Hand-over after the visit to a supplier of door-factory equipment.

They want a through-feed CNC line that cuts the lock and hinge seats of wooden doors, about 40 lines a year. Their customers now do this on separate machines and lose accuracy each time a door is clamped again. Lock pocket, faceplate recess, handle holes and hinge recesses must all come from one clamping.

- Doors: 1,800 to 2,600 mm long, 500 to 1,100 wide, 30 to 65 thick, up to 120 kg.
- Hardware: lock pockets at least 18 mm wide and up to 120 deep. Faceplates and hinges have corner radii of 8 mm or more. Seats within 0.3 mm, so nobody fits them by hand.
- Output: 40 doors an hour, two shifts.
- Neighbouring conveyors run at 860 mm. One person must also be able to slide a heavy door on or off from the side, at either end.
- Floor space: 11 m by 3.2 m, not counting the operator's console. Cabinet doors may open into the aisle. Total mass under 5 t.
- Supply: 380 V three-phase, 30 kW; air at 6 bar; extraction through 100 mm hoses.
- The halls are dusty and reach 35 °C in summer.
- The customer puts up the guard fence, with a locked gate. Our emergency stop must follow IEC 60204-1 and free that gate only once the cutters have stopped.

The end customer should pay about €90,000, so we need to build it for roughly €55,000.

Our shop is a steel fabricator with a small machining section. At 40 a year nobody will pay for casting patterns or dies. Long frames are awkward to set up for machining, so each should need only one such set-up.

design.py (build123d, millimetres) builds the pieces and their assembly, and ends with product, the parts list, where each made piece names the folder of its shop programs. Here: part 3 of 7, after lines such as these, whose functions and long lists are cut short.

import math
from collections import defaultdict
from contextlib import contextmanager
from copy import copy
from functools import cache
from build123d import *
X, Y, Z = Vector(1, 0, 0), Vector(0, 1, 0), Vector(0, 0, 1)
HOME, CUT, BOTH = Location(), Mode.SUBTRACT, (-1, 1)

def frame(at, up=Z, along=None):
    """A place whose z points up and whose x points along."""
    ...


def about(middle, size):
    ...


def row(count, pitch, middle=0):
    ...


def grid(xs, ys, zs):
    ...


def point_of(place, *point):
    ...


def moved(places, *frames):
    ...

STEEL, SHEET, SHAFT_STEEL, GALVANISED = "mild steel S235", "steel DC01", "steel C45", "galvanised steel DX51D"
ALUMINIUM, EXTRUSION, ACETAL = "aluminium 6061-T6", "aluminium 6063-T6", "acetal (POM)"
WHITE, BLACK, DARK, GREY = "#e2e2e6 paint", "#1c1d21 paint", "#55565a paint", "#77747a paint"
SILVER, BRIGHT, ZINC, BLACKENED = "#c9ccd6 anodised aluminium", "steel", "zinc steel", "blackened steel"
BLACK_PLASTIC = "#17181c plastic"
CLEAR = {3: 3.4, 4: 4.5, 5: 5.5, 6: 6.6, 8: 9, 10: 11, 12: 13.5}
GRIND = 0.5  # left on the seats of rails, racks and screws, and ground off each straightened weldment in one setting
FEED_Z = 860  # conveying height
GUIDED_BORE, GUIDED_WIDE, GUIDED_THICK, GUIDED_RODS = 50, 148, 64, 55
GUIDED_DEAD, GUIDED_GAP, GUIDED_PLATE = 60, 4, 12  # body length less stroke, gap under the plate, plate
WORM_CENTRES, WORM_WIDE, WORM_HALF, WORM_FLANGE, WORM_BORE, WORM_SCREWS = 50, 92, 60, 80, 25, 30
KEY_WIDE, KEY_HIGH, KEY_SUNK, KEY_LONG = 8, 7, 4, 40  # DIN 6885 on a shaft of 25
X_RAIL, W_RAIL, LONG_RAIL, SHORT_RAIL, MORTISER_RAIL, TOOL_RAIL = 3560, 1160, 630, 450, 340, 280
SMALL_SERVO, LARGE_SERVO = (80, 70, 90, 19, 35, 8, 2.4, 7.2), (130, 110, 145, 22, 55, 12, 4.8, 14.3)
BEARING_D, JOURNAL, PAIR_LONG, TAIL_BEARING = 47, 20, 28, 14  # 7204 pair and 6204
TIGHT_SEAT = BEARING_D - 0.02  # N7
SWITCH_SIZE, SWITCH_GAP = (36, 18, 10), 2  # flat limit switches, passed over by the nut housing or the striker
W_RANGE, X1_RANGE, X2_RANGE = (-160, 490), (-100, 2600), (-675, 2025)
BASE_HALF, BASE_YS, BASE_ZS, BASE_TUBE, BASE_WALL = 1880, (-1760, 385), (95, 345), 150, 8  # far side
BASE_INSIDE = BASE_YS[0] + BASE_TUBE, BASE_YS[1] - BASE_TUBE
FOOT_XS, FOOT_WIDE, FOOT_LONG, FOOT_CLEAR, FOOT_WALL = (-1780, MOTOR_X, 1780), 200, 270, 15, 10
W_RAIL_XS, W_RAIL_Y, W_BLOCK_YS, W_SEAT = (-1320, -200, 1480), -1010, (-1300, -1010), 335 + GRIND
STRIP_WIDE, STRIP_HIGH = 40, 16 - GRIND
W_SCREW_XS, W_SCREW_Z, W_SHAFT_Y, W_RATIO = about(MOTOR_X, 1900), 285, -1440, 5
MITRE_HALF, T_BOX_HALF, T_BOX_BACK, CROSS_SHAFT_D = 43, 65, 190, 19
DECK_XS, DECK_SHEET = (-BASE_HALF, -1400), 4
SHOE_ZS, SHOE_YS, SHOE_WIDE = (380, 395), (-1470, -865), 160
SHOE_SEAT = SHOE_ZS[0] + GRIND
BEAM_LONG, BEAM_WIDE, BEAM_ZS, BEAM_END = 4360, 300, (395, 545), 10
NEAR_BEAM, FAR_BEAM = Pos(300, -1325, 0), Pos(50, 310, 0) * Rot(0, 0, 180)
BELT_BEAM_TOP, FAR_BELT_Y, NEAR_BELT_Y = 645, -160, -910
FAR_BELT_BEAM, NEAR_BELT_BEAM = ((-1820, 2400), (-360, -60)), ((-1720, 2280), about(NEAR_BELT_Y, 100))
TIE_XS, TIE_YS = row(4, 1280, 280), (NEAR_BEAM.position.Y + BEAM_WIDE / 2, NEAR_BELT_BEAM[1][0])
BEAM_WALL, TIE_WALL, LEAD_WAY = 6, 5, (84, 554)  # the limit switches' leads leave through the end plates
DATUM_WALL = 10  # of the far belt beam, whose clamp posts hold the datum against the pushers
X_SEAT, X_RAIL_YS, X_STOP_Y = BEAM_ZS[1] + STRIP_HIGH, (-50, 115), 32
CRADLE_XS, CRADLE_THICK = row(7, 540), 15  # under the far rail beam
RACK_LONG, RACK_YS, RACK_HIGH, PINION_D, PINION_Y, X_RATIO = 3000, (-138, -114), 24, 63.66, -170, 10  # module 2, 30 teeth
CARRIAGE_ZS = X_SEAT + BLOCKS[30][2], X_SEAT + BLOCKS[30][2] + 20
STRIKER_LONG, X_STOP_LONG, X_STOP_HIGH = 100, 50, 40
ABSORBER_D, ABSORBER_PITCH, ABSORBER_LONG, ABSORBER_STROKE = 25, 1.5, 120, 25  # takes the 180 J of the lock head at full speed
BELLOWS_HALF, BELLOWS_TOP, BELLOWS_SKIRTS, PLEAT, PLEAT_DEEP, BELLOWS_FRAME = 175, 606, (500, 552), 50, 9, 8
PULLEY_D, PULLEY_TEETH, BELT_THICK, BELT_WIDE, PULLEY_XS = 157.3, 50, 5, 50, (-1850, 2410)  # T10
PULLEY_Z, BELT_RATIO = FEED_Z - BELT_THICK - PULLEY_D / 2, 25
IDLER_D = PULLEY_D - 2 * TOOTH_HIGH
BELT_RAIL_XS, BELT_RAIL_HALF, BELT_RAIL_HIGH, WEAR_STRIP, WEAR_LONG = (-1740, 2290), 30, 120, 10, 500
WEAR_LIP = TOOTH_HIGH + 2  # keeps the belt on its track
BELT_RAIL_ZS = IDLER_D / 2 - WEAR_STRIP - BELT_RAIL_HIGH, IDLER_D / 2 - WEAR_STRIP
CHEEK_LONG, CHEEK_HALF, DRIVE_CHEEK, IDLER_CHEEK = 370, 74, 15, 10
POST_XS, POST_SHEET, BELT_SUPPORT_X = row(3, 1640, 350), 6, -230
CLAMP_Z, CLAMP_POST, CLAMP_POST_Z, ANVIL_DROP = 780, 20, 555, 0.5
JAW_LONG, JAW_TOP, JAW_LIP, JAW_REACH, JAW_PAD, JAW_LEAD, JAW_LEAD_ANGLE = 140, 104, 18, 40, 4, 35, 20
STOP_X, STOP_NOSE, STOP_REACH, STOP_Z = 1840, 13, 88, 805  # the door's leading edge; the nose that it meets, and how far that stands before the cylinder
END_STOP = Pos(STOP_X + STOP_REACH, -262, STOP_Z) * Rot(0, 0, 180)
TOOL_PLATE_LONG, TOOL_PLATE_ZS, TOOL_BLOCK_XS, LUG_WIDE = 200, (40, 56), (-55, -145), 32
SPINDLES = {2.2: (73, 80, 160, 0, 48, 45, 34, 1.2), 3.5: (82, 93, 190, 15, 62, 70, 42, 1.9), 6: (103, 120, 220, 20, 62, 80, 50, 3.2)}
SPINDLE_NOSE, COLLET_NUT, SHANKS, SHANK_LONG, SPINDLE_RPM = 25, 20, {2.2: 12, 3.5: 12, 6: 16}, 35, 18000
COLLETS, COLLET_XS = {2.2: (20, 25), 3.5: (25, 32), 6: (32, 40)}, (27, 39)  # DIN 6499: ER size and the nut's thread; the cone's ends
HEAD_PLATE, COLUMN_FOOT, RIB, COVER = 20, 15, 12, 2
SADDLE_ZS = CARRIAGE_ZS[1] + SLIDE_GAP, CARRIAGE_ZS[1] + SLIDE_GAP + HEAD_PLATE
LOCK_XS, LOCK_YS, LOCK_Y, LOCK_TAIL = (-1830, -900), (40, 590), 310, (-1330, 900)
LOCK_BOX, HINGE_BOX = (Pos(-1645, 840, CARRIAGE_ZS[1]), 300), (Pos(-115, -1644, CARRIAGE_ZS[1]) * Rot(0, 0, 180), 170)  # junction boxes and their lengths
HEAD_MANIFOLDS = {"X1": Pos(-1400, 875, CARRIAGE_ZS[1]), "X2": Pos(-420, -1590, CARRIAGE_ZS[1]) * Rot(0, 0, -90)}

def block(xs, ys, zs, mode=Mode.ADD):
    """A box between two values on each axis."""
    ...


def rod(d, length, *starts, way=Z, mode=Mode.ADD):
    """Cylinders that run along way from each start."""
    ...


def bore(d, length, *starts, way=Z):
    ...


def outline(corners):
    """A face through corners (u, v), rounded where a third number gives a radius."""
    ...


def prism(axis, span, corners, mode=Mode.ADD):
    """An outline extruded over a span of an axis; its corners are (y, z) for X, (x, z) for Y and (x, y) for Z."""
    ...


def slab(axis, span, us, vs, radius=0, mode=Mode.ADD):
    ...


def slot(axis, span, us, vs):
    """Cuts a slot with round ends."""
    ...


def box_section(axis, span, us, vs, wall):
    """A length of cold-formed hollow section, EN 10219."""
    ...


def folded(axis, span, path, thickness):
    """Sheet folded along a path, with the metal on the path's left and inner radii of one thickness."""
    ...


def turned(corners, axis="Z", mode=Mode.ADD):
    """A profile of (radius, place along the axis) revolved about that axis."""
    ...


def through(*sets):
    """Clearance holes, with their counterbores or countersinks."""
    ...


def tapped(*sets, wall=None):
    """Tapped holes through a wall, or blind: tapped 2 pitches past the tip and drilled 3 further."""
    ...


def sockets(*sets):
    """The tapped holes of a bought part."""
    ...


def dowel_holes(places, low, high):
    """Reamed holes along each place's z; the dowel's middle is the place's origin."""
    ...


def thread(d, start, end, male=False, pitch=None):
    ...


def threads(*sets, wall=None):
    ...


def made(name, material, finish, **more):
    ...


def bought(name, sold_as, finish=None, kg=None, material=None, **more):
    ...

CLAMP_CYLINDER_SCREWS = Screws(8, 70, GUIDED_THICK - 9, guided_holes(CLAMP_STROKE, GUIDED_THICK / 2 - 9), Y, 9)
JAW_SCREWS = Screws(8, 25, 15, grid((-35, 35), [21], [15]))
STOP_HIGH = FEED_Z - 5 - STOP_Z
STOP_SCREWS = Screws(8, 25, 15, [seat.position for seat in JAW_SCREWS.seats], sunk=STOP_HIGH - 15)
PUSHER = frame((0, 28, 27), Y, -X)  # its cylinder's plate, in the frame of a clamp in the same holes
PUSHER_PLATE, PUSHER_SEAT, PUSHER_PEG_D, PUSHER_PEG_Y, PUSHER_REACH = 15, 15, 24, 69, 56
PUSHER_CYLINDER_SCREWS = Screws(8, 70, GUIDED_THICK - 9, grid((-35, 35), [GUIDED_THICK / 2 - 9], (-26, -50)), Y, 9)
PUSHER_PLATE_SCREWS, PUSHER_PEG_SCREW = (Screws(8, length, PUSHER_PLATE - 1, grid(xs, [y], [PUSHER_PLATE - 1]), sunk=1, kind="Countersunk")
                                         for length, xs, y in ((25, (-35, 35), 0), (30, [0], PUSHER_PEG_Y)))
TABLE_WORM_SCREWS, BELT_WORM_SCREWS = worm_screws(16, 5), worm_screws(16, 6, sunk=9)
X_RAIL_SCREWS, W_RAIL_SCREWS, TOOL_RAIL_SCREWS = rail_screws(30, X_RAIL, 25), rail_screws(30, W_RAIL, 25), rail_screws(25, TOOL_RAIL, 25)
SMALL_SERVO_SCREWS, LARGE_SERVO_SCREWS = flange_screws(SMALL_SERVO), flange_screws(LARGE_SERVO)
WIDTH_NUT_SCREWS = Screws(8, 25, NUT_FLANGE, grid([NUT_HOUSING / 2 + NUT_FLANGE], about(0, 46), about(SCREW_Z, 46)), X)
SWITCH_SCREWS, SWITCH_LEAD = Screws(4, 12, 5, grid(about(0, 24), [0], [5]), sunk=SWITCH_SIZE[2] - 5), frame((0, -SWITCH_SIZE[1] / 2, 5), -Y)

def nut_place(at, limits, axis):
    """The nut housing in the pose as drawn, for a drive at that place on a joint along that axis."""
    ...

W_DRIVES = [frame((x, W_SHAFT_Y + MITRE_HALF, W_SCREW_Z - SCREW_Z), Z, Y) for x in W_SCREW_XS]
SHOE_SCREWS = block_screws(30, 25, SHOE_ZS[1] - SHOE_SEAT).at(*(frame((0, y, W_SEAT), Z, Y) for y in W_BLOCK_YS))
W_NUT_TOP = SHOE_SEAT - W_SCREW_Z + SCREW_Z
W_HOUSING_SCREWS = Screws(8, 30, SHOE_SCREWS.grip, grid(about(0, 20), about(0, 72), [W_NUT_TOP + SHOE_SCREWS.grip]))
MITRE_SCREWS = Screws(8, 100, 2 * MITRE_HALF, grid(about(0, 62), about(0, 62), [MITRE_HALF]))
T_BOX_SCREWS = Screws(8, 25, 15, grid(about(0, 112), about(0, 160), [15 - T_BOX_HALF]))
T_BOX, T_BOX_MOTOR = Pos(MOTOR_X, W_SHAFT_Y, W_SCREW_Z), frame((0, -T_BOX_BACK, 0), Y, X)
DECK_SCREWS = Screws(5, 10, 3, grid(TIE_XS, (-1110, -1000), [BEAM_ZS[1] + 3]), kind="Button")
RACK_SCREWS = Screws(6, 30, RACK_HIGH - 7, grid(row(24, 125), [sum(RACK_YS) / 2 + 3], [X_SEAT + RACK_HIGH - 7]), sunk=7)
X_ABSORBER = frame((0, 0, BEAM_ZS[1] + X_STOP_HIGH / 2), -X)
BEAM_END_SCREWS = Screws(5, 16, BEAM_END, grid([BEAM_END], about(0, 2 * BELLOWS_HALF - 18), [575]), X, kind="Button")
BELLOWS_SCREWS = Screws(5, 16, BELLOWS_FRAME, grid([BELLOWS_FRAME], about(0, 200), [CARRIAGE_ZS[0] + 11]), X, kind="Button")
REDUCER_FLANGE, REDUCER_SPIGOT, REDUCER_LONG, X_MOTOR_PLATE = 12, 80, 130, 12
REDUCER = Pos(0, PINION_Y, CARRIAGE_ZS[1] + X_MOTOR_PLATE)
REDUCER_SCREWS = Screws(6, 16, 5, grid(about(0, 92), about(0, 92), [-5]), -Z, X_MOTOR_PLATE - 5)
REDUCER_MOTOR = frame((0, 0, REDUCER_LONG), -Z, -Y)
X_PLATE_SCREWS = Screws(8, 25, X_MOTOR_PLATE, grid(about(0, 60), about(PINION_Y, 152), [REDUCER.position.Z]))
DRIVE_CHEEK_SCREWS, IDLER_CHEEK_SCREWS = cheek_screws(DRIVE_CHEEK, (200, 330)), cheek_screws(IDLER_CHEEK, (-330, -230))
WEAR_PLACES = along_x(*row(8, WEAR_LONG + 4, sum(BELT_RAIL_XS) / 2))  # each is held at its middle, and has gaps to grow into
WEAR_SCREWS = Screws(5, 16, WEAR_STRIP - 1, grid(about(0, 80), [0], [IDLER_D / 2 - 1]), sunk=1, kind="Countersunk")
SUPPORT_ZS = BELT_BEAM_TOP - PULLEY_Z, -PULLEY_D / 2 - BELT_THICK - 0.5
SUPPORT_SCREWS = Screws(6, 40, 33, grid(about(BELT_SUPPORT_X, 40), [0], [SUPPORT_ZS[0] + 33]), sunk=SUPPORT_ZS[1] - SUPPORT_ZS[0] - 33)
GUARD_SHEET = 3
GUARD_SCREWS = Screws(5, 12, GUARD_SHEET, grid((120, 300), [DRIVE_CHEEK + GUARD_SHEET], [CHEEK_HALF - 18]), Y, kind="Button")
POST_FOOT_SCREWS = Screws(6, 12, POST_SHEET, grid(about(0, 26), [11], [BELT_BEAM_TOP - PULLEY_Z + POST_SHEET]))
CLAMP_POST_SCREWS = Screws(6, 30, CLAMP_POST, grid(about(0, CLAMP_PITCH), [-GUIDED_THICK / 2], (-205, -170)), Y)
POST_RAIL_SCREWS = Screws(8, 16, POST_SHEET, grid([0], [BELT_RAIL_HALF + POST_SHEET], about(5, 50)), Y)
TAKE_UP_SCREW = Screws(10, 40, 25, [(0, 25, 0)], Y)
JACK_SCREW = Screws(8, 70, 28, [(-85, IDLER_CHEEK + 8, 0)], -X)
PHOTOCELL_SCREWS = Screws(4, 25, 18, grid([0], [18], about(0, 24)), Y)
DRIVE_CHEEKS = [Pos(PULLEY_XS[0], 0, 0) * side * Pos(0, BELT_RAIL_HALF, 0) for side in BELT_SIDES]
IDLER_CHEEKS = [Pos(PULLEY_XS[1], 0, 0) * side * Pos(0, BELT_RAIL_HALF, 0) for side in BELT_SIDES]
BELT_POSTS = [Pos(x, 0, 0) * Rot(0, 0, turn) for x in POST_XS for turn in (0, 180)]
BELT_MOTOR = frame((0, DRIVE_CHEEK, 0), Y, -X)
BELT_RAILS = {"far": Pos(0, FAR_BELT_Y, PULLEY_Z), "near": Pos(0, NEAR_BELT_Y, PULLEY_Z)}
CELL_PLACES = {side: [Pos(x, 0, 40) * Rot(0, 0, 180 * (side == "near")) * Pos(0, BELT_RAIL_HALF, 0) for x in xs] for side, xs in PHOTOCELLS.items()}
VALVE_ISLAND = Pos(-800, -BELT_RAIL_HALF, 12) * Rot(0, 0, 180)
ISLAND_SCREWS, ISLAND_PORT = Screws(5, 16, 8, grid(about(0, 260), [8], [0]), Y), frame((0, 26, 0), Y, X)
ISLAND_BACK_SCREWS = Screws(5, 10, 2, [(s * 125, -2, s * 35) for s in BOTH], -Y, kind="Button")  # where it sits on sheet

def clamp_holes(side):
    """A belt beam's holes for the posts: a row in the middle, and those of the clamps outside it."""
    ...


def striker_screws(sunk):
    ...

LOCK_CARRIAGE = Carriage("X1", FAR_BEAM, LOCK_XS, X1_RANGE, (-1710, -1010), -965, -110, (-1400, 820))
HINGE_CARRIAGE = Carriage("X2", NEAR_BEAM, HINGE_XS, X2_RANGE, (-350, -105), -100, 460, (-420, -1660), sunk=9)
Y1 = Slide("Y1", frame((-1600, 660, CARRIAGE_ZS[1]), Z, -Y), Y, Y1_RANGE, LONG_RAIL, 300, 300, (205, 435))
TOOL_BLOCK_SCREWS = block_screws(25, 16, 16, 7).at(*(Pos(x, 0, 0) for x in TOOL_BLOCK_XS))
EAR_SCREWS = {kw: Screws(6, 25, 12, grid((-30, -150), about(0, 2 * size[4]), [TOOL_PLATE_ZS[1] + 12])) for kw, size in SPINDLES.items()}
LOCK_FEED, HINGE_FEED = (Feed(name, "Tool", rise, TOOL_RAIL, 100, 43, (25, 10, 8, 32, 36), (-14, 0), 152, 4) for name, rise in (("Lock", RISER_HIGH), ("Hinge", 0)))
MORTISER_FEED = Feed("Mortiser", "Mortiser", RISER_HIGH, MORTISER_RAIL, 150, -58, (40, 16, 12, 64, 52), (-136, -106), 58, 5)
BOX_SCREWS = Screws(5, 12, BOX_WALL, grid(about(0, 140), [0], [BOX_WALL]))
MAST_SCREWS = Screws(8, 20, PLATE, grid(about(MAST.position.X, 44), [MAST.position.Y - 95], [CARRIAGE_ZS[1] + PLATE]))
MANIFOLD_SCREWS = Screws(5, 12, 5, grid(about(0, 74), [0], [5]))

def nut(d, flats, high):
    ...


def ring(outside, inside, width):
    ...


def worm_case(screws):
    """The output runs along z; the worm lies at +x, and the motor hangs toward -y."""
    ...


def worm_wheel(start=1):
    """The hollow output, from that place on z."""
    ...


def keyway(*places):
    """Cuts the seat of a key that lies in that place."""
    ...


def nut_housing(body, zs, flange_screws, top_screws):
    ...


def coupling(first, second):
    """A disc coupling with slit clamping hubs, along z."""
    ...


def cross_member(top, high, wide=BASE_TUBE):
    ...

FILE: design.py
@made("Gearbox bearer", STEEL, WHITE)
def make_gearbox_bearer():
    with BuildPart() as part:
        cross_member(W_SCREW_Z - T_BOX_HALF, 100, 160)
        tapped(T_BOX_SCREWS.at(Pos(0, W_SHAFT_Y, W_SCREW_Z)), wall=BASE_WALL)
    return part.part


@made("Base foot", STEEL, WHITE)
def make_base_foot():
    with BuildPart() as part:
        box_section("Y", (0, FOOT_LONG), about(0, FOOT_WIDE), (FOOT_CLEAR, BASE_ZS[0]), FOOT_WALL)
        bore(20, FOOT_WALL, (0, 50, FOOT_CLEAR))
    return part.part


@bought("Levelling foot", "levelling foot M20 x 45, pad 100", BLACKENED, 0.7, STEEL, threads=[thread(20, (0, 0, 12), (0, 0, 56), True)])
def make_levelling_foot():
    with BuildPart() as part:
        turned([(0, 0), (50, 0), (50, 6), (20, 12), (10, 12), (10, 56), (0, 56)])
    return part.part


@bought("Nut M20", "ISO4032 M20")
def make_nut_m20():
    return nut(20, 30, 18)


@made("Base deck", STEEL, WHITE)
def make_base_deck():
    with BuildPart() as part:
        slab("Z", (BASE_ZS[1], BASE_ZS[1] + DECK_SHEET), (DECK_XS[0] + 20, DECK_XS[1]), (BASE_INSIDE[0] + 180, FAR_BELT_BEAM[1][0] - 10), 5)
    return part.part


def seat_strip(long, screws):
    """Welded on, ground with its fellows, and only then drilled, along a straight line."""
    with BuildPart() as part:
        block(about(0, long), about(0, STRIP_WIDE), (-STRIP_HIGH, 0))
        tapped(screws, wall=STRIP_HIGH)
    return part.part


@made("Width rail strip", STEEL, WHITE)
def make_width_rail_strip():
    return seat_strip(W_RAIL, W_RAIL_SCREWS)


@made("X rail strip", STEEL, WHITE)
def make_x_rail_strip():
    return seat_strip(X_RAIL, X_RAIL_SCREWS)


@made("Rack strip", STEEL, WHITE)
def make_rack_strip():
    with BuildPart() as part:
        block(about(0, RACK_LONG), (RACK_YS[0], RACK_YS[0] + 30), (BEAM_ZS[1], X_SEAT))
        tapped(RACK_SCREWS, wall=STRIP_HIGH)
    return part.part


# ---------------------------------------------------------------- Width drive

T_BOX_NAME, MITRE_NAME = "bevel planetary gearbox 5:1, two outputs, input with clamp hub", "bevel gearbox 1:1, size 86"


@bought("Width gearbox", T_BOX_NAME, BLACK, 9.5, threads=threads(LARGE_SERVO_SCREWS.at(T_BOX_MOTOR)))
def make_width_gearbox():
    half = T_BOX_HALF
    with BuildPart() as part:
        slab("X", (-half, half), (-half, half), (-half, half), 8)
        slab("Z", (-half, 15 - half), about(0, 2 * half + 6), about(0, 184), 6)
        rod(90, T_BOX_BACK - 20, way=-Y)
        slab("Y", (-T_BOX_BACK, 20 - T_BOX_BACK), (-half, half), (-half, half), 5)
        bore(LARGE_SERVO[1], 4, (0, -T_BOX_BACK, 0), way=Y)
        bore(34.1, T_BOX_BACK - 20, (0, -20, 0), way=-Y)
        bore(50, 20, (0, -60, 0), way=-Y)
        bore(60, 30, (-15, 0, 0), way=X)
        bore(CROSS_SHAFT_D + 0.1, 2 * half, (-half, 0, 0), way=X)
        through(T_BOX_SCREWS)
        sockets(LARGE_SERVO_SCREWS.at(T_BOX_MOTOR))
    return part.part


def input_sleeve(collar, end):
    """A reducer's slit input sleeve, on z from the motor's face."""
    shaft = LARGE_SERVO[3] / 2
    turned([(shaft, 6), (17, 6), (17, collar[0]), (24.5, collar[0]), (24.5, collar[1]), (17, collar[1]), (17, end), (0, end), (0, 57), (shaft, 57)])
    block((0, 17), about(0, 1.5), (6, 26), CUT)


@bought("Width gearbox input", T_BOX_NAME, BRIGHT, 0.9)
def make_width_gearbox_input():
    with BuildPart() as part:
        input_sleeve((T_BOX_BACK - 79.95, T_BOX_BACK - 60.05), T_BOX_BACK - 29.7)
    return part.part


@bought("Width gearbox output", T_BOX_NAME, BRIGHT, 1.0)
def make_width_gearbox_output():
    with BuildPart() as part:
        rod(CROSS_SHAFT_D, 2 * (T_BOX_HALF + 35), (-T_BOX_HALF - 35, 0, 0), way=X)
        rod(59, 29.9, (-14.95, 0, 0), way=X)
    return part.part


@bought("Mitre box", MITRE_NAME, "#5d6f80 paint", 2.2)
def make_mitre_box():
    """Its output points along +x and its input along +y; it is turned over for the other screw."""
    half = MITRE_HALF
    with BuildPart() as part:
        slab("Z", (-half, half), (-half, half), (-half, half), 6)
        rod(SMALL_SERVO[1] - 0.04, 3, (half, 0, 0), way=X)
        for way in (X, Y):
            bore(CROSS_SHAFT_D + 0.1, half + 3, way=way)
            bore(36, 10, way * 18, way=way)
        through(MITRE_SCREWS)
    return part.part


@bought("Mitre box shaft", MITRE_NAME, BRIGHT, 0.25)
def make_mitre_box_shaft():
    end, shaft = MITRE_HALF + 35, CROSS_SHAFT_D / 2
    with BuildPart() as part:
        turned([(0, 10), (shaft, 10), (shaft, 18.05), (17.5, 18.05), (17.5, 27.95), (shaft, 27.95), (shaft, end), (0, end)], "X")
    return part.part


CROSS_SHAFT_XS = T_BOX_HALF + 38, (W_SCREW_XS[1] - W_SCREW_XS[0]) / 2 - MITRE_HALF - 38


@made("Cross shaft", SHAFT_STEEL, BRIGHT)
def make_cross_shaft():
    with BuildPart() as part:
        rod(CROSS_SHAFT_D, CROSS_SHAFT_XS[1] - CROSS_SHAFT_XS[0], (CROSS_SHAFT_XS[0], 0, 0), way=X)
    return part.part


@bought("Coupling 19 to 19", "disc coupling 40 with clamp hubs, bores 19 and 19", SILVER, 0.12, ALUMINIUM)
def make_coupling_19_19():
    return coupling(CROSS_SHAFT_D, CROSS_SHAFT_D)

@made("Width nut housing", ALUMINIUM, "black anodised aluminium")
def make_width_nut_housing():
    return nut_housing(50, (SWITCH_SIZE[2] + SWITCH_GAP + GRIND, W_NUT_TOP), WIDTH_NUT_SCREWS, W_HOUSING_SCREWS)


# ---------------------------------------------------------------- Beams

def shoe(screws):
    with BuildPart() as part:
        slab("Z", (SHOE_SEAT, SHOE_ZS[1]), about(0, SHOE_WIDE), SHOE_YS, 10)
        through(screws)
    return part.part


@made("Rail shoe", STEEL, WHITE)
def make_rail_shoe():
    return shoe(SHOE_SCREWS)


@made("Nut shoe", STEEL, WHITE)
def make_nut_shoe():
    return shoe(W_HOUSING_SCREWS.at(Pos(-W_SCREW_XS[0], 0, 0) * nut_place(W_DRIVES[0], W_RANGE, Y)))


def rail_beam(carriage, ys):
    box_section("X", about(0, BEAM_LONG), ys, BEAM_ZS, BEAM_WALL)
    tapped(SWITCH_SCREWS.at(*moved(carriage.switches, carriage.beam.inverse())), wall=BEAM_WALL)


@made("Far rail beam", STEEL, WHITE)
def make_far_rail_beam():  # two tubes side by side put a web under the lock head's rail next to the rack
    with BuildPart() as part:
        rail_beam(LOCK_CARRIAGE, (X_RAIL_YS[0], BEAM_WIDE / 2))
    return part.part


@made("Far rack beam", STEEL, WHITE)
def make_far_rack_beam():
    with BuildPart() as part:
        box_section("X", about(0, BEAM_LONG), (-BEAM_WIDE / 2, X_RAIL_YS[0]), BEAM_ZS, BEAM_WALL)
    return part.part


@made("Near rail beam", STEEL, WHITE)
def make_near_rail_beam():
    seats = [NEAR_BEAM.inverse() * seat for seat in SHOE_SCREWS.at(*(Pos(x, 0, 0) for x in W_RAIL_XS)).seats]
    with BuildPart() as part:
        rail_beam(HINGE_CARRIAGE, about(0, BEAM_WIDE))
        bore(18, BEAM_ZS[1] - BEAM_ZS[0], *(seat.position for seat in seats if seat.position.Y < BEAM_WIDE / 2))  # reach the rear blocks' screws
    return part.part


@made("Beam end plate", STEEL, WHITE)
def make_beam_end_plate():
    with BuildPart() as part:
        slab("X", (0, BEAM_END), about(0, 2 * BELLOWS_HALF), (BEAM_ZS[0] - 15, BELLOWS_TOP), 3)
        through(BEAM_END_SCREWS)
        bore(16, BEAM_END, *grid([0], about(0, 2 * LEAD_WAY[0]), [LEAD_WAY[1]]), way=X)
        bore(12, BEAM_END, *grid([0], about(0, 60), [BEAM_ZS[0] + 2 * BEAM_WALL]), way=X)  # vent the tube
    return part.part


@made("Beam cradle", STEEL, WHITE)
def make_beam_cradle():  # it leads the lock head's tilt from the beam's webs into those of the base
    beam, base, foot = BEAM_WIDE / 2 + 1, BASE_TUBE / 2 + 1, BASE_ZS[1] - 20
    half = [(base, BASE_ZS[1]), (base, foot), (base + 20, foot), (beam + 20, BEAM_ZS[0] - 20), (beam + 20, BELLOWS_SKIRTS[0] - 5), (beam, BELLOWS_SKIRTS[0] - 5), (beam, BEAM_ZS[0])]
    with BuildPart() as part:
        prism("X", about(0, CRADLE_THICK), half + [(-y, z) for y, z in reversed(half)])
    return part.part


def belt_beam(spans, low, wall, side):
    with BuildPart() as part:
        box_section("X", *spans, (low, BELT_BEAM_TOP), wall)
        tapped(POST_FOOT_SCREWS.at(*moved(BELT_POSTS, BELT_RAILS[side])), SUPPORT_SCREWS.at(BELT_RAILS[side]), clamp_holes(side), wall=wall)
    return part.part


@made("Far belt beam", STEEL, WHITE)
def make_far_belt_beam():
    return belt_beam(FAR_BELT_BEAM, BASE_ZS[1], DATUM_WALL, "far")


@made("Near belt beam", STEEL, WHITE)
def make_near_belt_beam():
    return belt_beam(NEAR_BELT_BEAM, BEAM_ZS[0], BEAM_WALL, "near")


def beam_cap(ys, low, wall):
    with BuildPart() as part:
        slab("X", about(0, 4), ys, (low, BELT_BEAM_TOP), 2 * wall)
    return part.part


@made("Far belt beam cap", STEEL, WHITE)
def make_far_belt_beam_cap():
    return beam_cap(FAR_BELT_BEAM[1], BASE_ZS[1], DATUM_WALL)


@made("Near belt beam cap", STEEL, WHITE)
def make_near_belt_beam_cap():
    return beam_cap(NEAR_BELT_BEAM[1], BEAM_ZS[0], BEAM_WALL)


@made("Beam tie", STEEL, WHITE)
def make_beam_tie():
    with BuildPart() as part:
        box_section("Y", TIE_YS, about(TIE_XS[0], 100), BEAM_ZS, TIE_WALL)
        tapped(DECK_SCREWS, wall=TIE_WALL)
    return part.part


@made("Beam deck", STEEL, WHITE)
def make_beam_deck():
    with BuildPart() as part:
        slab("Z", (BEAM_ZS[1], BEAM_ZS[1] + 3), (NEAR_BELT_BEAM[0][0] + 20, NEAR_BELT_BEAM[0][1] - 20), (TIE_YS[0] + 10, TIE_YS[1] - 1), 5)
        through(DECK_SCREWS)
    return part.part


@made("X stop", STEEL, WHITE)
def make_x_stop():
    with BuildPart() as part:
        block((0, X_STOP_LONG), about(0, 90), (BEAM_ZS[1], BEAM_ZS[1] + X_STOP_HIGH))  # the bellows' frames pass over it
        bore(ABSORBER_D, X_STOP_LONG, X_ABSORBER.position, way=X)
    return part.part


@bought("Shock absorber", "hydraulic shock absorber M25 x 1.5, stroke 25, 220 J", BLACKENED, 0.3, SHAFT_STEEL, threads=[thread(ABSORBER_D, (0, 0, 0), (0, 0, -ABSORBER_LONG), True, ABSORBER_PITCH)])
def make_shock_absorber():  # drawn with its rod out, as one
    rim, button = ABSORBER_D / 2, ABSORBER_STROKE - 8
    with BuildPart() as part:
        turned([(0, -ABSORBER_LONG), (rim, -ABSORBER_LONG), (rim, 0), (4, 0), (4, button), (8, button), (8, ABSORBER_STROKE, 2), (0, ABSORBER_STROKE)])
    return part.part


@bought("Absorber nut", "thin hexagon nut M25 x 1.5", BLACKENED, material=STEEL, threads=[thread(ABSORBER_D, (0, 0, 0), (0, 0, 8), pitch=ABSORBER_PITCH)])
def make_absorber_nut():
    return nut(ABSORBER_D, 32, 8)


RACK_SET = "helical rack and pinion set, module 2, 30 teeth, clamp hub"


@bought("Rack", RACK_SET, BRIGHT, 12.3, SHAFT_STEEL)
def make_rack():  # drawn to its pitch line
    with BuildPart() as part:
        block(about(0, RACK_LONG), RACK_YS, (X_SEAT, X_SEAT + RACK_HIGH))
        through(RACK_SCREWS)
    return part.part


PINION_Z = X_SEAT + 1 - REDUCER.position.Z


@bought("Pinion", RACK_SET, BRIGHT, 0.65, "case-hardening steel 16MnCr5")
def make_pinion():  # drawn to its pitch circle
    with BuildPart() as part:
        turned([(12.5, PINION_Z), (PINION_D / 2, PINION_Z), (PINION_D / 2, PINION_Z + 26), (24, PINION_Z + 26), (24, PINION_Z + 42), (12.5, PINION_Z + 42)])
        block((0, 24), about(0, 1.5), (PINION_Z + 27, PINION_Z + 42), CUT)
    return part.part


REDUCER_NAME = "planetary reducer 10:1, size 115, input with clamp hub"


@bought("X reducer", REDUCER_NAME, SILVER, 5.2, threads=threads(LARGE_SERVO_SCREWS.at(REDUCER_MOTOR), REDUCER_SCREWS))
def make_x_reducer():
    with BuildPart() as part:
        slab("Z", (0, REDUCER_FLANGE), about(0, 130), about(0, 130), 8)
        slab("Z", (REDUCER_LONG - 20, REDUCER_LONG), about(0, 130), about(0, 130), 8)
        rod(115, REDUCER_LONG)
        rod(REDUCER_SPIGOT - 0.04, 32, way=-Z)  # spigot, with the output bearing
        turned([(0, -32), (12.55, -32), (12.55, 10), (42, 10), (42, 40), (17.05, 40), (17.05, 50), (25, 50), (25, 70), (17.05, 70),
                (17.05, REDUCER_LONG - 4), (LARGE_SERVO[1] / 2, REDUCER_LONG - 4), (LARGE_SERVO[1] / 2, REDUCER_LONG), (0, REDUCER_LONG)], mode=CUT)
        sockets(LARGE_SERVO_SCREWS.at(REDUCER_MOTOR), REDUCER_SCREWS)
    return part.part


@bought("X reducer input", REDUCER_NAME, BRIGHT, 0.5)
def make_x_reducer_input():
    with BuildPart() as part:
        input_sleeve((REDUCER_LONG - 69.95, REDUCER_LONG - 50.05), REDUCER_LONG - 40.5)
    return part.part


@bought("X reducer output", REDUCER_NAME, BRIGHT, 1.4)
def make_x_reducer_output():
    with BuildPart() as part:
        turned([(0, PINION_Z), (12.5, PINION_Z), (12.5, 10.05), (41.5, 10.05), (41.5, 39.95), (0, 39.95)])
    return part.part


@made("X motor plate", STEEL, BLACKENED)
def make_x_motor_plate():
    zs = CARRIAGE_ZS[1], REDUCER.position.Z
    with BuildPart() as part:
        slab("Z", zs, about(0, 130), about(PINION_Y, 184), 8)
        bore(REDUCER_SPIGOT, X_MOTOR_PLATE, (0, PINION_Y, zs[0]))
        through(REDUCER_SCREWS.at(REDUCER))
        for seat in X_PLATE_SCREWS.seats:
            slot("Z", zs, about(seat.position.X, CLEAR[8]), about(seat.position.Y, CLEAR[8] + 4))  # sets the mesh
    return part.part


@made("Striker", STEEL, BLACKENED)
def make_striker():
    with BuildPart() as part:
        block(about(0, STRIKER_LONG), about(X_STOP_Y, 50), (BEAM_ZS[1] + SWITCH_SIZE[2] + SWITCH_GAP, CARRIAGE_ZS[0]))
        tapped(striker_screws(0))
    return part.part


def bellows_section(inset, wall, top=BELLOWS_TOP):
    """An arch over the rails, with the long skirt at -y."""
    half, top, (long, short) = BELLOWS_HALF - inset, top - inset, BELLOWS_SKIRTS
    return [(-half, long), (-half, top), (half, top), (half, short), (half - wall, short), (half - wall, top - wall), (wall - half, top - wall), (wall - half, long)]


def bellows(long, way):
    """Between its frames, from the carriage's edge at x = 0 along +x or -x."""
    count = 2 * round((long - 2 * BELLOWS_FRAME) / PLEAT)  # it has a fold of 14 for each 25 of its open length
    folds = [Plane.YZ * outline(bellows_section(inset, 1.5)) for inset in (PLEAT_DEEP, 0)]
    with BuildPart() as part:
        loft([Pos(way * (BELLOWS_FRAME + (long - 2 * BELLOWS_FRAME) * k / count), 0, 0) * folds[k % 2] for k in range(count + 1)], ruled=True, clean=False)
    return part.part


@made("Bellows end frame", ALUMINIUM, "black anodised aluminium")
def make_bellows_end_frame():
    with BuildPart() as part:
        prism("X", (0, BELLOWS_FRAME), bellows_section(0, 18))
        tapped(BEAM_END_SCREWS.at(Pos(BELLOWS_FRAME, 0, 0)), wall=BELLOWS_FRAME)
    return part.part


@made("Bellows carriage frame", ALUMINIUM, "black anodised aluminium")
def make_bellows_carriage_frame():
    with BuildPart() as part:
        prism("X", (0, BELLOWS_FRAME), bellows_section(0, 18))
        block((0, BELLOWS_FRAME), about(0, 2 * BELLOWS_HALF), (BELLOWS_TOP, CARRIAGE_ZS[1] - 1))
        through(BELLOWS_SCREWS)
    return part.part


# ---------------------------------------------------------------- Belts

def belt_rail(side):
    with BuildPart() as part:
        slab("X", BELT_RAIL_XS, about(0, 2 * BELT_RAIL_HALF), BELT_RAIL_ZS, 2)
        slab("X", BELT_RAIL_XS, about(0, 2 * BELT_RAIL_HALF - 16), (BELT_RAIL_ZS[0] + 8, BELT_RAIL_ZS[1] - 8), mode=CUT)
        tapped(DRIVE_CHEEK_SCREWS.at(*DRIVE_CHEEKS), IDLER_CHEEK_SCREWS.at(*IDLER_CHEEKS), POST_RAIL_SCREWS.at(*BELT_POSTS), WEAR_SCREWS.at(*WEAR_PLACES),
               PHOTOCELL_SCREWS.at(*CELL_PLACES[side]), ISLAND_SCREWS.at(VALVE_ISLAND if side == "far" else NEAR_ISLAND), wall=8)
    return part.part


NEAR_ISLAND = Pos(-180, -BELT_RAIL_HALF, 12) * Rot(0, 0, 180)


@made("Far belt rail", EXTRUSION, "#a9abb2 paint")
def make_far_belt_rail():
    return belt_rail("far")


@made("Near belt rail", EXTRUSION, "#a9abb2 paint")
def make_near_belt_rail():
    return belt_rail("near")


@made("Wear strip", "HDPE", "#d9d2c4 plastic")
def make_wear_strip():
    with BuildPart() as part:
        block(about(0, WEAR_LONG), about(0, 2 * BELT_RAIL_HALF - 1), (BELT_RAIL_ZS[1], IDLER_D / 2 + WEAR_LIP))
        block(about(0, WEAR_LONG), about(0, BELT_WIDE + 2), (IDLER_D / 2, IDLER_D / 2 + WEAR_LIP), CUT)
        through(WEAR_SCREWS)
    return part.part


@bought("Feed belt", "toothed belt 50 T10 x 9020 with red rubber facing", "#d2434f rubber", 3.1, "rubber")
def make_feed_belt():  # drawn to its teeth's tips, and to their roots round the drive pulley
    (head, tail), root, width = PULLEY_XS, PULLEY_D / 2, about(0, BELT_WIDE)
    with BuildPart() as part:
        for radius, mode in ((root + BELT_THICK, Mode.ADD), (IDLER_D / 2, CUT)):
            slab("Y", width, (head - radius, tail + radius), (-radius, radius), radius, mode)
        prism("Y", width, [(head - root, -root, root), (head + 25, -root), (head + 25, root), (head - root, root, root)], CUT)
    return part.part


@made("Belt support", ACETAL, BLACK_PLASTIC)
def make_belt_support():  # the belt's lower run slides over it
    (low, top), half = SUPPORT_ZS, BELT_RAIL_HALF + 1
    with BuildPart() as part:
        prism("X", about(BELT_SUPPORT_X, 80), [(-half - 12, low), (half, low), (half, top), (-half, top), (-half, top + 20), (-half - 12, top + 20)])
        through(SUPPORT_SCREWS)
    return part.part


@bought("Drive pulley", "timing pulley 50 teeth T10, bore 25 with keyway", SILVER, 2.6, ALUMINIUM)
def make_drive_pulley():
    wide = 2 * BELT_RAIL_HALF - 4
    with BuildPart() as part:
        rod(PULLEY_D, wide, (0, 0, -wide / 2))
        with PolarLocations(PULLEY_D / 2, PULLEY_TEETH):
            Box(5, 4, wide, mode=CUT)
        bore(WORM_BORE, wide, (0, 0, -wide / 2))
        block((0, WORM_BORE / 2 + 3.3), about(0, KEY_WIDE), about(0, wide), CUT)
    return part.part


def key_place(z):
    return frame((WORM_BORE / 2 - KEY_SUNK, 0, z), X, Z)


SHAFT_SEAT, SHAFT_SLIP, SHAFT_COLLAR_D = WORM_BORE + 0.01, WORM_BORE - 0.02, 32  # k6 under bearing and pulley, g6 in the gearmotor
SHAFT_ENDS, SHAFT_COLLAR = (-BELT_RAIL_HALF - 12, BELT_RAIL_HALF + DRIVE_CHEEK + WORM_WIDE - 2), (BELT_RAIL_HALF - 2, BELT_RAIL_HALF + DRIVE_CHEEK + 1)
SHAFT_KEYS = key_place(0), key_place(BELT_RAIL_HALF + DRIVE_CHEEK + WORM_WIDE / 2)


@made("Pulley shaft", SHAFT_STEEL, BRIGHT)
def make_pulley_shaft():
    """Along z from the pulley's middle, with the gearmotor at +z; a collar lies between pulley and gearmotor."""
    seat, slip, collar, (start, end) = SHAFT_SEAT / 2, SHAFT_SLIP / 2, SHAFT_COLLAR_D / 2, SHAFT_ENDS
    with BuildPart() as part:
        turned([(0, start), (seat - 1, start), (seat, start + 1), (seat, SHAFT_COLLAR[0]), (collar, SHAFT_COLLAR[0]), (collar, SHAFT_COLLAR[1]), (slip, SHAFT_COLLAR[1]),
                (slip, end - 1), (slip - 1, end), (0, end)])
        keyway(*SHAFT_KEYS)
    return part.part


@made("Pulley spacer", STEEL, ZINC)
def make_pulley_spacer():
    return ring(31, WORM_BORE + 0.2, 2)


@bought("Bearing 6005 inner ring", "BEARING 6005")
def make_bearing_6005_inner_ring():
    return ring(32, WORM_BORE, 12)


@bought("Bearing 6005 outer ring", "BEARING 6005")
def make_bearing_6005_outer_ring():
    return ring(BEARING_D, 32.1, 12)


def cheek(thick, way, screws):
    """Round about its pulley, and square where it lies on the rail."""
    nose, tail = -way * CHEEK_HALF, way * CHEEK_LONG
    prism("Y", (0, thick), [(nose, -CHEEK_HALF, CHEEK_HALF), (tail, -CHEEK_HALF, 5), (tail, CHEEK_HALF, 5), (nose, CHEEK_HALF, CHEEK_HALF)])
    through(screws)


@made("Motor cheek", STEEL, DARK)
def make_motor_cheek():
    with BuildPart() as part:
        cheek(DRIVE_CHEEK, 1, DRIVE_CHEEK_SCREWS)
        bore(36, DRIVE_CHEEK, way=Y)
        through(BELT_WORM_SCREWS.at(BELT_MOTOR))
        tapped(GUARD_SCREWS, wall=DRIVE_CHEEK)
    return part.part


@made("Motor guard", STEEL, BLACK)
def make_motor_guard():
    """It keeps the chips off the far gearmotor, over which the lock head parks."""
    start, low = -CHEEK_HALF, CHEEK_HALF - 30
    with BuildPart() as part:
        folded("X", (start, 450), [(DRIVE_CHEEK + 90, CHEEK_HALF), (DRIVE_CHEEK, CHEEK_HALF), (DRIVE_CHEEK, low)], GUARD_SHEET)
        block((start, 90), (DRIVE_CHEEK, DRIVE_CHEEK + 3 * GUARD_SHEET), (low, CHEEK_HALF), CUT)  # clears the gear case
        through(GUARD_SCREWS)
    return part.part


@made("Bearing cheek", STEEL, DARK)
def make_bearing_cheek():
    with BuildPart() as part:
        cheek(DRIVE_CHEEK, 1, DRIVE_CHEEK_SCREWS)
        bore(TIGHT_SEAT, 12, way=Y)
        bore(36, DRIVE_CHEEK, way=Y)  # clears the inner ring
    return part.part


@made("Idler cheek", STEEL, DARK)
def make_idler_cheek():
    with BuildPart() as part:
        cheek(IDLER_CHEEK, -1, IDLER_CHEEK_SCREWS)
        slot("Y", (0, IDLER_CHEEK), (-30, 20), about(0, CLEAR[10]))
    return part.part


@made("Jack lug", STEEL, DARK)
def make_jack_lug():
    with BuildPart() as part:
        block((-57, -37), (IDLER_CHEEK, IDLER_CHEEK + 18), about(0, 40))
        tapped(JACK_SCREW, wall=20)
    return part.part


@made("Take-up block", STEEL, ZINC)
def make_take_up_block():
    with BuildPart() as part:
        slab("Y", (IDLER_CHEEK, TAKE_UP_SCREW.grip), about(0, 30), about(0, 30))
        through(TAKE_UP_SCREW)
    return part.part


IDLER_HALF, IDLER_BORE, AXLE_COLLAR_D, AXLE_SEAT = BELT_RAIL_HALF - 2, 40, 26, JOURNAL + 0.01  # k6


@made("Idler", ALUMINIUM, SILVER)
def make_idler():
    seat, floor = TIGHT_SEAT / 2, IDLER_HALF - TAIL_BEARING
    half = [(IDLER_BORE / 2, floor), (seat, floor), (seat, IDLER_HALF - 0.5), (seat + 0.5, IDLER_HALF), (IDLER_D / 2 - 1, IDLER_HALF), (IDLER_D / 2, IDLER_HALF - 1)]
    with BuildPart() as part:
        turned(half + [(r, -z) for r, z in reversed(half)])
    return part.part


@made("Idler axle", SHAFT_STEEL, BRIGHT)
def make_idler_axle():
    floor, seat = IDLER_HALF - TAIL_BEARING, AXLE_SEAT / 2
    half = [(AXLE_COLLAR_D / 2, floor), (seat, floor), (seat, BELT_RAIL_HALF - 0.5), (seat - 0.5, BELT_RAIL_HALF), (0, BELT_RAIL_HALF)]
    with BuildPart() as part:
        turned(half + [(r, -z) for r, z in reversed(half)])
        tapped(TAKE_UP_SCREW.at(*(Rot(turn, 0, 0) * Pos(0, BELT_RAIL_HALF, 0) for turn in (90, -90))))
    return part.part


@made("Belt post", STEEL, "#3a3b40 paint")
def make_belt_post():
    foot, side = BELT_BEAM_TOP - PULLEY_Z, BELT_RAIL_HALF + POST_SHEET
    with BuildPart() as part:
        folded("X", about(0, 50), [(1, foot), (side, foot), (side, 50)], POST_SHEET)
        through(POST_FOOT_SCREWS, POST_RAIL_SCREWS)
    return part.part


BELT_MOTOR_NAME = "geared motor 380 V 0.37 kW, worm size 50, 56 rpm"


@bought("Belt gearmotor", BELT_MOTOR_NAME, "#b8bcc4 paint", 9.0, threads=threads(BELT_WORM_SCREWS))
def make_belt_gearmotor():
    return worm_case(BELT_WORM_SCREWS)


@bought("Belt gearmotor output", BELT_MOTOR_NAME, BRIGHT, 1.0)
def make_belt_gearmotor_output():
    with BuildPart() as part:
        worm_wheel()
        block((0, WORM_BORE / 2 + 3.3), about(0, KEY_WIDE), (0, WORM_WIDE), CUT)
    return part.part


@bought("Photocell", "diffuse photoelectric sensor 24 V PNP", "#2a9fd0 plastic", 0.04)
def make_photocell():
    with BuildPart() as part:
        slab("Y", (0, 18), about(0, 34), (-22, 38), 3)
        bore(12, 1, (0, 9, 37))  # lens
        through(PHOTOCELL_SCREWS)
    return part.part


@bought("Valve island", "manifold with five 5/2 solenoid valves 24 V 2 W, pilot check valves and sensor inputs", "#e8e8ec paint", 1.4, threads=threads(ISLAND_BACK_SCREWS, wall=8))
def make_valve_island():
    with BuildPart() as part:
        slab("Y", (0, 8), about(0, 290), about(0, 100), 4)
        for x in row(5, 42):
            slab("Y", (8, 26), about(x, 36), about(0, 84), 3)
        through(ISLAND_SCREWS)
        tapped(ISLAND_BACK_SCREWS, wall=8)
    return part.part


# ---------------------------------------------------------------- Clamps and end stop, each about its cylinder's plate

POST_YS = -GUIDED_THICK / 2 - CLAMP_POST, -GUIDED_THICK / 2


@made("Clamp post", STEEL, ZINC)
def make_clamp_post():
    """Its top is the anvil under the jaw, with a ramp at each end. It is set just under the belt: the door runs clear of it, until the jaw presses the belt's facing in."""
    low, top = CLAMP_POST_Z - CLAMP_Z, FEED_Z - ANVIL_DROP - CLAMP_Z
    with BuildPart() as part:
        prism("Y", POST_YS, [(-60, low, 3), (60, low, 3), (60, top - 6, 3), (35, top, 30), (-35, top, 30), (-60, top - 6, 3)])
        tapped(CLAMP_CYLINDER_SCREWS, wall=CLAMP_POST)
        CLAMP_POST_SCREWS.holes(7, 0, CLAMP_POST)  # coarse series, for the setting
    return part.part


@made("End stop post", STEEL, WHITE)
def make_end_stop_post():
    with BuildPart() as part:
        slab("Y", POST_YS, about(0, 100), (BELT_BEAM_TOP - END_STOP.position.Z, -GUIDED_PLATE - GUIDED_GAP), 3)
        tapped(CLAMP_CYLINDER_SCREWS, wall=CLAMP_POST)
    return part.part


JAW_FACE = 40 - CLAMP_POST - GUIDED_THICK / 2  # the door's edge lies 40 outside its beam
JAW_LEAD_IN = (JAW_LONG / 2 - JAW_LEAD, JAW_FACE), (JAW_LONG / 2, JAW_FACE + JAW_LEAD * math.tan(math.radians(JAW_LEAD_ANGLE)))  # for the door's corners


@made("Clamp jaw", ALUMINIUM, "#6b6d72 anodised aluminium")
def make_clamp_jaw():
    back, lip, foot = JAW_FACE + 20, JAW_FACE - JAW_REACH, JAW_SCREWS.grip
    with BuildPart() as part:
        prism("X", about(0, JAW_LONG), [(JAW_FACE, 0), (32, 0), (32, foot), (back, foot), (back, JAW_TOP), (lip, JAW_TOP), (lip, JAW_TOP - JAW_LIP), (JAW_FACE, JAW_TOP - JAW_LIP)])
        for s in BOTH:
            prism("Z", (0, JAW_TOP - JAW_LIP), [(s * x, y) for x, y in (*JAW_LEAD_IN, (JAW_LONG / 2, JAW_FACE))], CUT)
        through(JAW_SCREWS)
    return part.part


@made("Jaw pad", "rubber NBR", "black rubber")
def make_jaw_pad():
    with BuildPart() as part:
        slab("Z", (JAW_TOP - JAW_LIP - JAW_PAD, JAW_TOP - JAW_LIP), about(0, JAW_LONG - 4), (JAW_FACE - JAW_REACH + 1, JAW_FACE - 1), 2)
    return part.part


@made("End stop", ACETAL, BLACK_PLASTIC)
def make_end_stop():
    """Its nose hangs down before the cylinder's plate, so that the door meets only plastic."""
    back, low = STOP_REACH - STOP_NOSE, -GUIDED_PLATE - 6
    with BuildPart() as part:
        prism("Y", about(0, 70), [(-60, 0), (back, 0), (back, low), (STOP_REACH, low), (STOP_REACH, STOP_HIGH), (-60, STOP_HIGH)])
        through(STOP_SCREWS)
    return part.part


PUSHER_SEAT_ZS = PUSHER.position.Z - GUIDED_THICK / 2 - PUSHER_SEAT, PUSHER.position.Z - GUIDED_THICK / 2


@made("Pusher post", STEEL, DARK)
def make_pusher_post():
    with BuildPart() as part:
        block(about(0, 120), POST_YS, (CLAMP_POST_Z - CLAMP_Z, PUSHER_SEAT_ZS[0]))
        through(CLAMP_POST_SCREWS)
    return part.part


@made("Pusher seat", STEEL, DARK)
def make_pusher_seat():
    with BuildPart() as part:
        slab("Z", PUSHER_SEAT_ZS, about(0, 120), (POST_YS[0] - 10, PUSHER.position.Y - GUIDED_PLATE - GUIDED_GAP), 3)
        tapped(PUSHER_CYLINDER_SCREWS.at(PUSHER), wall=PUSHER_SEAT)
    return part.part


@made("Pusher plate", ALUMINIUM, "#6b6d72 anodised aluminium")
def make_pusher_plate():
    half = [(50, -20, 5), (50, 20, 5), (14, PUSHER_PEG_Y + 16, 5)]
    with BuildPart() as part:
        prism("Z", (0, PUSHER_PLATE), half + [(-x, y, r) for x, y, r in reversed(half)])
        through(PUSHER_PLATE_SCREWS, PUSHER_PEG_SCREW)
    return part.part


@made("Pusher peg", ACETAL, BLACK_PLASTIC)
def make_pusher_peg():
    rim = PUSHER_PEG_D / 2
    with BuildPart() as part:
        turned([(0, -PUSHER_REACH), (rim - 2, -PUSHER_REACH), (rim, 2 - PUSHER_REACH), (rim, 0), (0, 0)])
        tapped(PUSHER_PEG_SCREW.at(Pos(0, -PUSHER_PEG_Y, 0)))
    return part.part


# ---------------------------------------------------------------- Spindles and tool slides

def spindle_axis(kw):
    """On the spindle's axis, at its body's front face."""
    return Pos(SPINDLES[kw][3], 0, TOOL_PLATE_ZS[1] + SPINDLES[kw][1] / 2)


def spindle_body(kw):
    wide, high, long, _, ear, _, nut_d, _ = SPINDLES[kw]
    with BuildPart() as part:
        slab("X", (-long, 0), about(0, wide), about(0, high), 6)
        block((-long, 0), about(0, 2 * ear + 18), (-high / 2, 12 - high / 2))
        turned([(0, 0), (wide / 2 - 4, 0), (wide / 2 - 4, 12), (nut_d / 2 + 6, SPINDLE_NOSE - 2), (0, SPINDLE_NOSE - 2)], "X")
        turned([(0, 20 - long), (20, 20 - long), (20, -20), (12.55, -20), (12.55, SPINDLE_NOSE), (0, SPINDLE_NOSE)], "X", CUT)
        through(EAR_SCREWS[kw].at(spindle_axis(kw).inverse()))
    return part.part


def spindle_cowl(kw):
    """The fan's cowl with the terminal box."""
    wide, high, long, _, _, cowl, _, _ = SPINDLES[kw]
    with BuildPart() as part:
        slab("X", (-long - cowl, -long), about(0, wide), about(0, high), 10)
        slab("X", (-long - 25, 75 - long), about(0, 60), (high / 2, high / 2 + 20), 4)
        with Locations(frame((-long - cowl, 0, 0), X)):
            with PolarLocations(wide * 0.28, 8):
                Box(wide * 0.22, 7, 8, mode=CUT)  # grille
    return part.part

def collet_cone(kw):
    """The seat of the collet, from its wide end inward."""
    return [(COLLETS[kw][0] / 2, COLLET_XS[1]), (SHANKS[kw] / 2 + 2, COLLET_XS[0])]


def collet_thread(kw, male):
    return [thread(COLLETS[kw][1], (COLLET_XS[0], 0, 0), (COLLET_XS[1], 0, 0), male, 1.5)]


def spindle_rotor(kw):
    long, nose, floor = SPINDLES[kw][2], COLLETS[kw][1] / 2, SPINDLE_NOSE + COLLET_NUT - SHANK_LONG - 1
    with BuildPart() as part:
        turned([(0, 20.05 - long), (19.5, 20.05 - long), (19.5, -20.05), (12.5, -20.05), *([(12.5, SPINDLE_NOSE), (nose, SPINDLE_NOSE)] if nose > 12.5 else []), (nose, COLLET_XS[1]),
                *collet_cone(kw), (SHANKS[kw] / 2 + 0.5, COLLET_XS[0]), (SHANKS[kw] / 2 + 0.5, floor), (0, floor)], "X")
    return part.part


def collet(kw):
    """The slit collet, clipped into its nut."""
    rim, nose, end, mouth = SPINDLES[kw][6] / 2, COLLETS[kw][1] / 2, SPINDLE_NOSE + COLLET_NUT, COLLET_XS[1] + 1
    with BuildPart() as part:
        turned([(SHANKS[kw] / 2, end), (rim - 3, end), (rim, end - 3), (rim, COLLET_XS[0]), (nose, COLLET_XS[0]), (nose, mouth), (COLLETS[kw][0] / 2, mouth), *collet_cone(kw), (SHANKS[kw] / 2, COLLET_XS[0])], "X")
        block((COLLET_XS[0], mouth), about(0, COLLETS[kw][0]), about(0, 1), CUT)
        with Locations(frame((end - 8, 0, 0), X)):
            with PolarLocations(rim, 6):
                Box(4, 5, 16, mode=CUT)  # for the hook spanner
    return part.part


SPINDLE_NAMES = {kw: f"air-cooled spindle motor 380 V {kw} kW {size[7]} N m 18000 rpm, nose ER{COLLETS[kw][0]}" for kw, size in SPINDLES.items()}


def collet_entry(kw):
    return dict(sold_as=f"collet ER{COLLETS[kw][0]} x {SHANKS[kw]} with clamp nut", finish=BLACKENED, material="alloy steel 42CrMo4", threads=collet_thread(kw, False))


@bought("Small collet", **collet_entry(2.2))
def make_small_collet():
    return collet(2.2)


@bought("Medium collet", **collet_entry(3.5))
def make_medium_collet():
    return collet(3.5)


@bought("Large collet", **collet_entry(6))
def make_large_collet():
    return collet(6)


@bought("Small spindle", SPINDLE_NAMES[2.2], SILVER, 3.4)
def make_small_spindle():
    return spindle_body(2.2)


@bought("Small spindle cowl", SPINDLE_NAMES[2.2], BLACK_PLASTIC, 0.3)
def make_small_spindle_cowl():
    return spindle_cowl(2.2)


@bought("Small spindle rotor", SPINDLE_NAMES[2.2], BRIGHT, 1.3, threads=collet_thread(2.2, True))
def make_small_spindle_rotor():
    return spindle_rotor(2.2)


@bought("Medium spindle", SPINDLE_NAMES[3.5], SILVER, 5.6)
def make_medium_spindle():
    return spindle_body(3.5)


@bought("Medium spindle cowl", SPINDLE_NAMES[3.5], BLACK_PLASTIC, 0.4)
def make_medium_spindle_cowl():
    return spindle_cowl(3.5)


@bought("Medium spindle rotor", SPINDLE_NAMES[3.5], BRIGHT, 1.6, threads=collet_thread(3.5, True))
def make_medium_spindle_rotor():
    return spindle_rotor(3.5)


@bought("Large spindle", SPINDLE_NAMES[6], "#2a2b30 anodised aluminium", 10.5)
def make_large_spindle():
    return spindle_body(6)


@bought("Large spindle cowl", SPINDLE_NAMES[6], BLACK_PLASTIC, 0.6)
def make_large_spindle_cowl():
    return spindle_cowl(6)


@bought("Large spindle rotor", SPINDLE_NAMES[6], BRIGHT, 2.0, threads=collet_thread(6, True))
def make_large_spindle_rotor():
    return spindle_rotor(6)


def cutter(kw, d, reach, hand=1):
    """A two-flute router cutter along x, from the collet's face."""
    with BuildPart() as part:
        turned([(0, -SHANK_LONG), (SHANKS[kw] / 2, -SHANK_LONG), (SHANKS[kw] / 2, 4), (d / 2, 8), (d / 2, reach), (0, reach)], "X")
        for s in BOTH:
            prism("X", (reach - 35, reach), [(s * 1.5, 0), (s * d, 0), (s * d, hand * s * d)], CUT)
    return part.part


CUTTER_REACH = {"Mortise cutter": 135, "Face cutter": 55, "Hole cutter": 75, "Hinge cutter": 50, "Left-hand hinge cutter": 50}
CUTTERS = {"mortiser": "Mortise cutter", "faceplate": "Face cutter", "handle hole": "Hole cutter", "key hole": "Hole cutter", "hinge left": "Hinge cutter", "hinge right": "Left-hand hinge cutter"}


@bought("Mortise cutter", "carbide mortising cutter 16 x 135, shank 16", BRIGHT, 0.27)
def make_mortise_cutter():
    return cutter(6, 16, CUTTER_REACH["Mortise cutter"])


@bought("Face cutter", "carbide router cutter 14 x 55", BRIGHT, 0.1)
def make_face_cutter():
    return cutter(3.5, 14, CUTTER_REACH["Face cutter"])


@bought("Hole cutter", "carbide router cutter 14 x 75", BRIGHT, 0.12)
def make_hole_cutter():  # goes through a door of 65
    return cutter(3.5, 14, CUTTER_REACH["Hole cutter"])


@bought("Hinge cutter", "carbide router cutter 13 x 50", BRIGHT, 0.08)
def make_hinge_cutter():
    return cutter(2.2, 13, CUTTER_REACH["Hinge cutter"])


@bought("Left-hand hinge cutter", "left-hand carbide router cutter 13 x 50", BRIGHT, 0.08)
def make_left_hand_hinge_cutter():
    return cutter(2.2, 13, CUTTER_REACH["Left-hand hinge cutter"], -1)


def spindle_plate(kw, feed, wide):
    with BuildPart() as part:
        slab("Z", TOOL_PLATE_ZS, (-TOOL_PLATE_LONG, 0), about(0, wide))
        through(TOOL_BLOCK_SCREWS, feed.lug_screws)
        tapped(EAR_SCREWS[kw], wall=TOOL_PLATE_ZS[1] - TOOL_PLATE_ZS[0])
    return part.part


@made("Mortiser spindle plate", ALUMINIUM, SILVER)
def make_mortiser_spindle_plate():
    return spindle_plate(6, MORTISER_FEED, 160)


@made("Lock spindle plate", ALUMINIUM, SILVER)
def make_lock_spindle_plate():
    return spindle_plate(3.5, LOCK_FEED, 144)


@made("Hinge spindle plate", ALUMINIUM, SILVER)
def make_hinge_spindle_plate():
    return spindle_plate(2.2, HINGE_FEED, 118)


def rod_lug(feed):
    with BuildPart() as part:
        block(feed.lug, about(feed.side, LUG_WIDE), (6, TOOL_PLATE_ZS[0] + feed.rise))
        bore(feed.rod_end, feed.lug[1] - feed.lug[0], point_of(feed.axis, feed.lug[0], 0, 0), way=X)
        tapped(feed.lug_screws.at(Pos(0, 0, feed.rise)))
    return part.part


@made("Mortiser rod lug", ALUMINIUM, SILVER)
def make_mortiser_rod_lug():
    return rod_lug(MORTISER_FEED)


@made("Lock rod lug", ALUMINIUM, SILVER)
def make_lock_rod_lug():
    return rod_lug(LOCK_FEED)


@made("Hinge rod lug", ALUMINIUM, SILVER)
def make_hinge_rod_lug():
    return rod_lug(HINGE_FEED)


def feed_cylinder(feed):
    back, front = feed.xs
    with BuildPart() as part:
        slab("X", feed.xs, about(feed.side, feed.wide), (0, feed.high), 2)
        bore(feed.bore, feed.stroke + 20, point_of(feed.axis, back + 20, 0, 0), way=X)
        bore(feed.rod + 0.1, 20, point_of(feed.axis, front, 0, 0), way=-X)
        through(feed.cylinder_screws)
    return part.part


def feed_piston(feed):
    start, rim, (shoulder, end) = feed.xs[0] + 20, feed.bore / 2 - 0.05, feed.lug
    with BuildPart() as part:
        turned([(0, start), (rim, start), (rim, start + 20), (feed.rod / 2, start + 20), (feed.rod / 2, shoulder), (feed.rod_end / 2, shoulder), (feed.rod_end / 2, end - 2), (0, end - 2)], "X")
    return part.part


def rod_thread(feed):
    return [thread(feed.rod_end, (feed.lug[0], 0, 0), (feed.lug[1] - 2, 0, 0), True)]


@bought("Tool cylinder", LOCK_FEED.sold_as, SILVER, 0.42)
def make_tool_cylinder():
    return feed_cylinder(LOCK_FEED)


@bought("Tool piston", LOCK_FEED.sold_as, BRIGHT, 0.12, threads=rod_thread(LOCK_FEED))
def make_tool_piston():
    return feed_piston(LOCK_FEED)


@bought("Mortiser cylinder", MORTISER_FEED.sold_as, SILVER, 1.25)
def make_mortiser_cylinder():
    return feed_cylinder(MORTISER_FEED)


@bought("Mortiser piston", MORTISER_FEED.sold_as, BRIGHT, 0.4, threads=rod_thread(MORTISER_FEED))
def make_mortiser_piston():
    return feed_piston(MORTISER_FEED)


# ---------------------------------------------------------------- Lock head

@made("Lock carriage", STEEL, WHITE)
def make_lock_carriage():
    (left, right), (front, back), (step_x, tail) = LOCK_XS, LOCK_YS, LOCK_TAIL
    with BuildPart() as part:
        prism("Z", CARRIAGE_ZS, [(left, front, 10), (right, front, 10), (right, back, 10), (step_x, back, 30), (step_x, tail, 10), (left, tail, 10)])
        LOCK_CARRIAGE.drill()
        dowel_holes(Y1.dowels, -HEAD_PLATE, 0)
        tapped(*Y1.base_screws, MAST_SCREWS, BOX_SCREWS.at(LOCK_BOX[0]), MANIFOLD_SCREWS.at(HEAD_MANIFOLDS["X1"]), wall=HEAD_PLATE)
    return part.part


def saddle(xs, ys, axis, dowels, foot_screws, *edge):
    with BuildPart() as part:
        block(xs, ys, SADDLE_ZS)
        dowel_holes(dowels, -HEAD_PLATE, 0)
        through(*axis.plate_screws)
        tapped(foot_screws, wall=HEAD_PLATE)
        tapped(*edge)
    return part.part
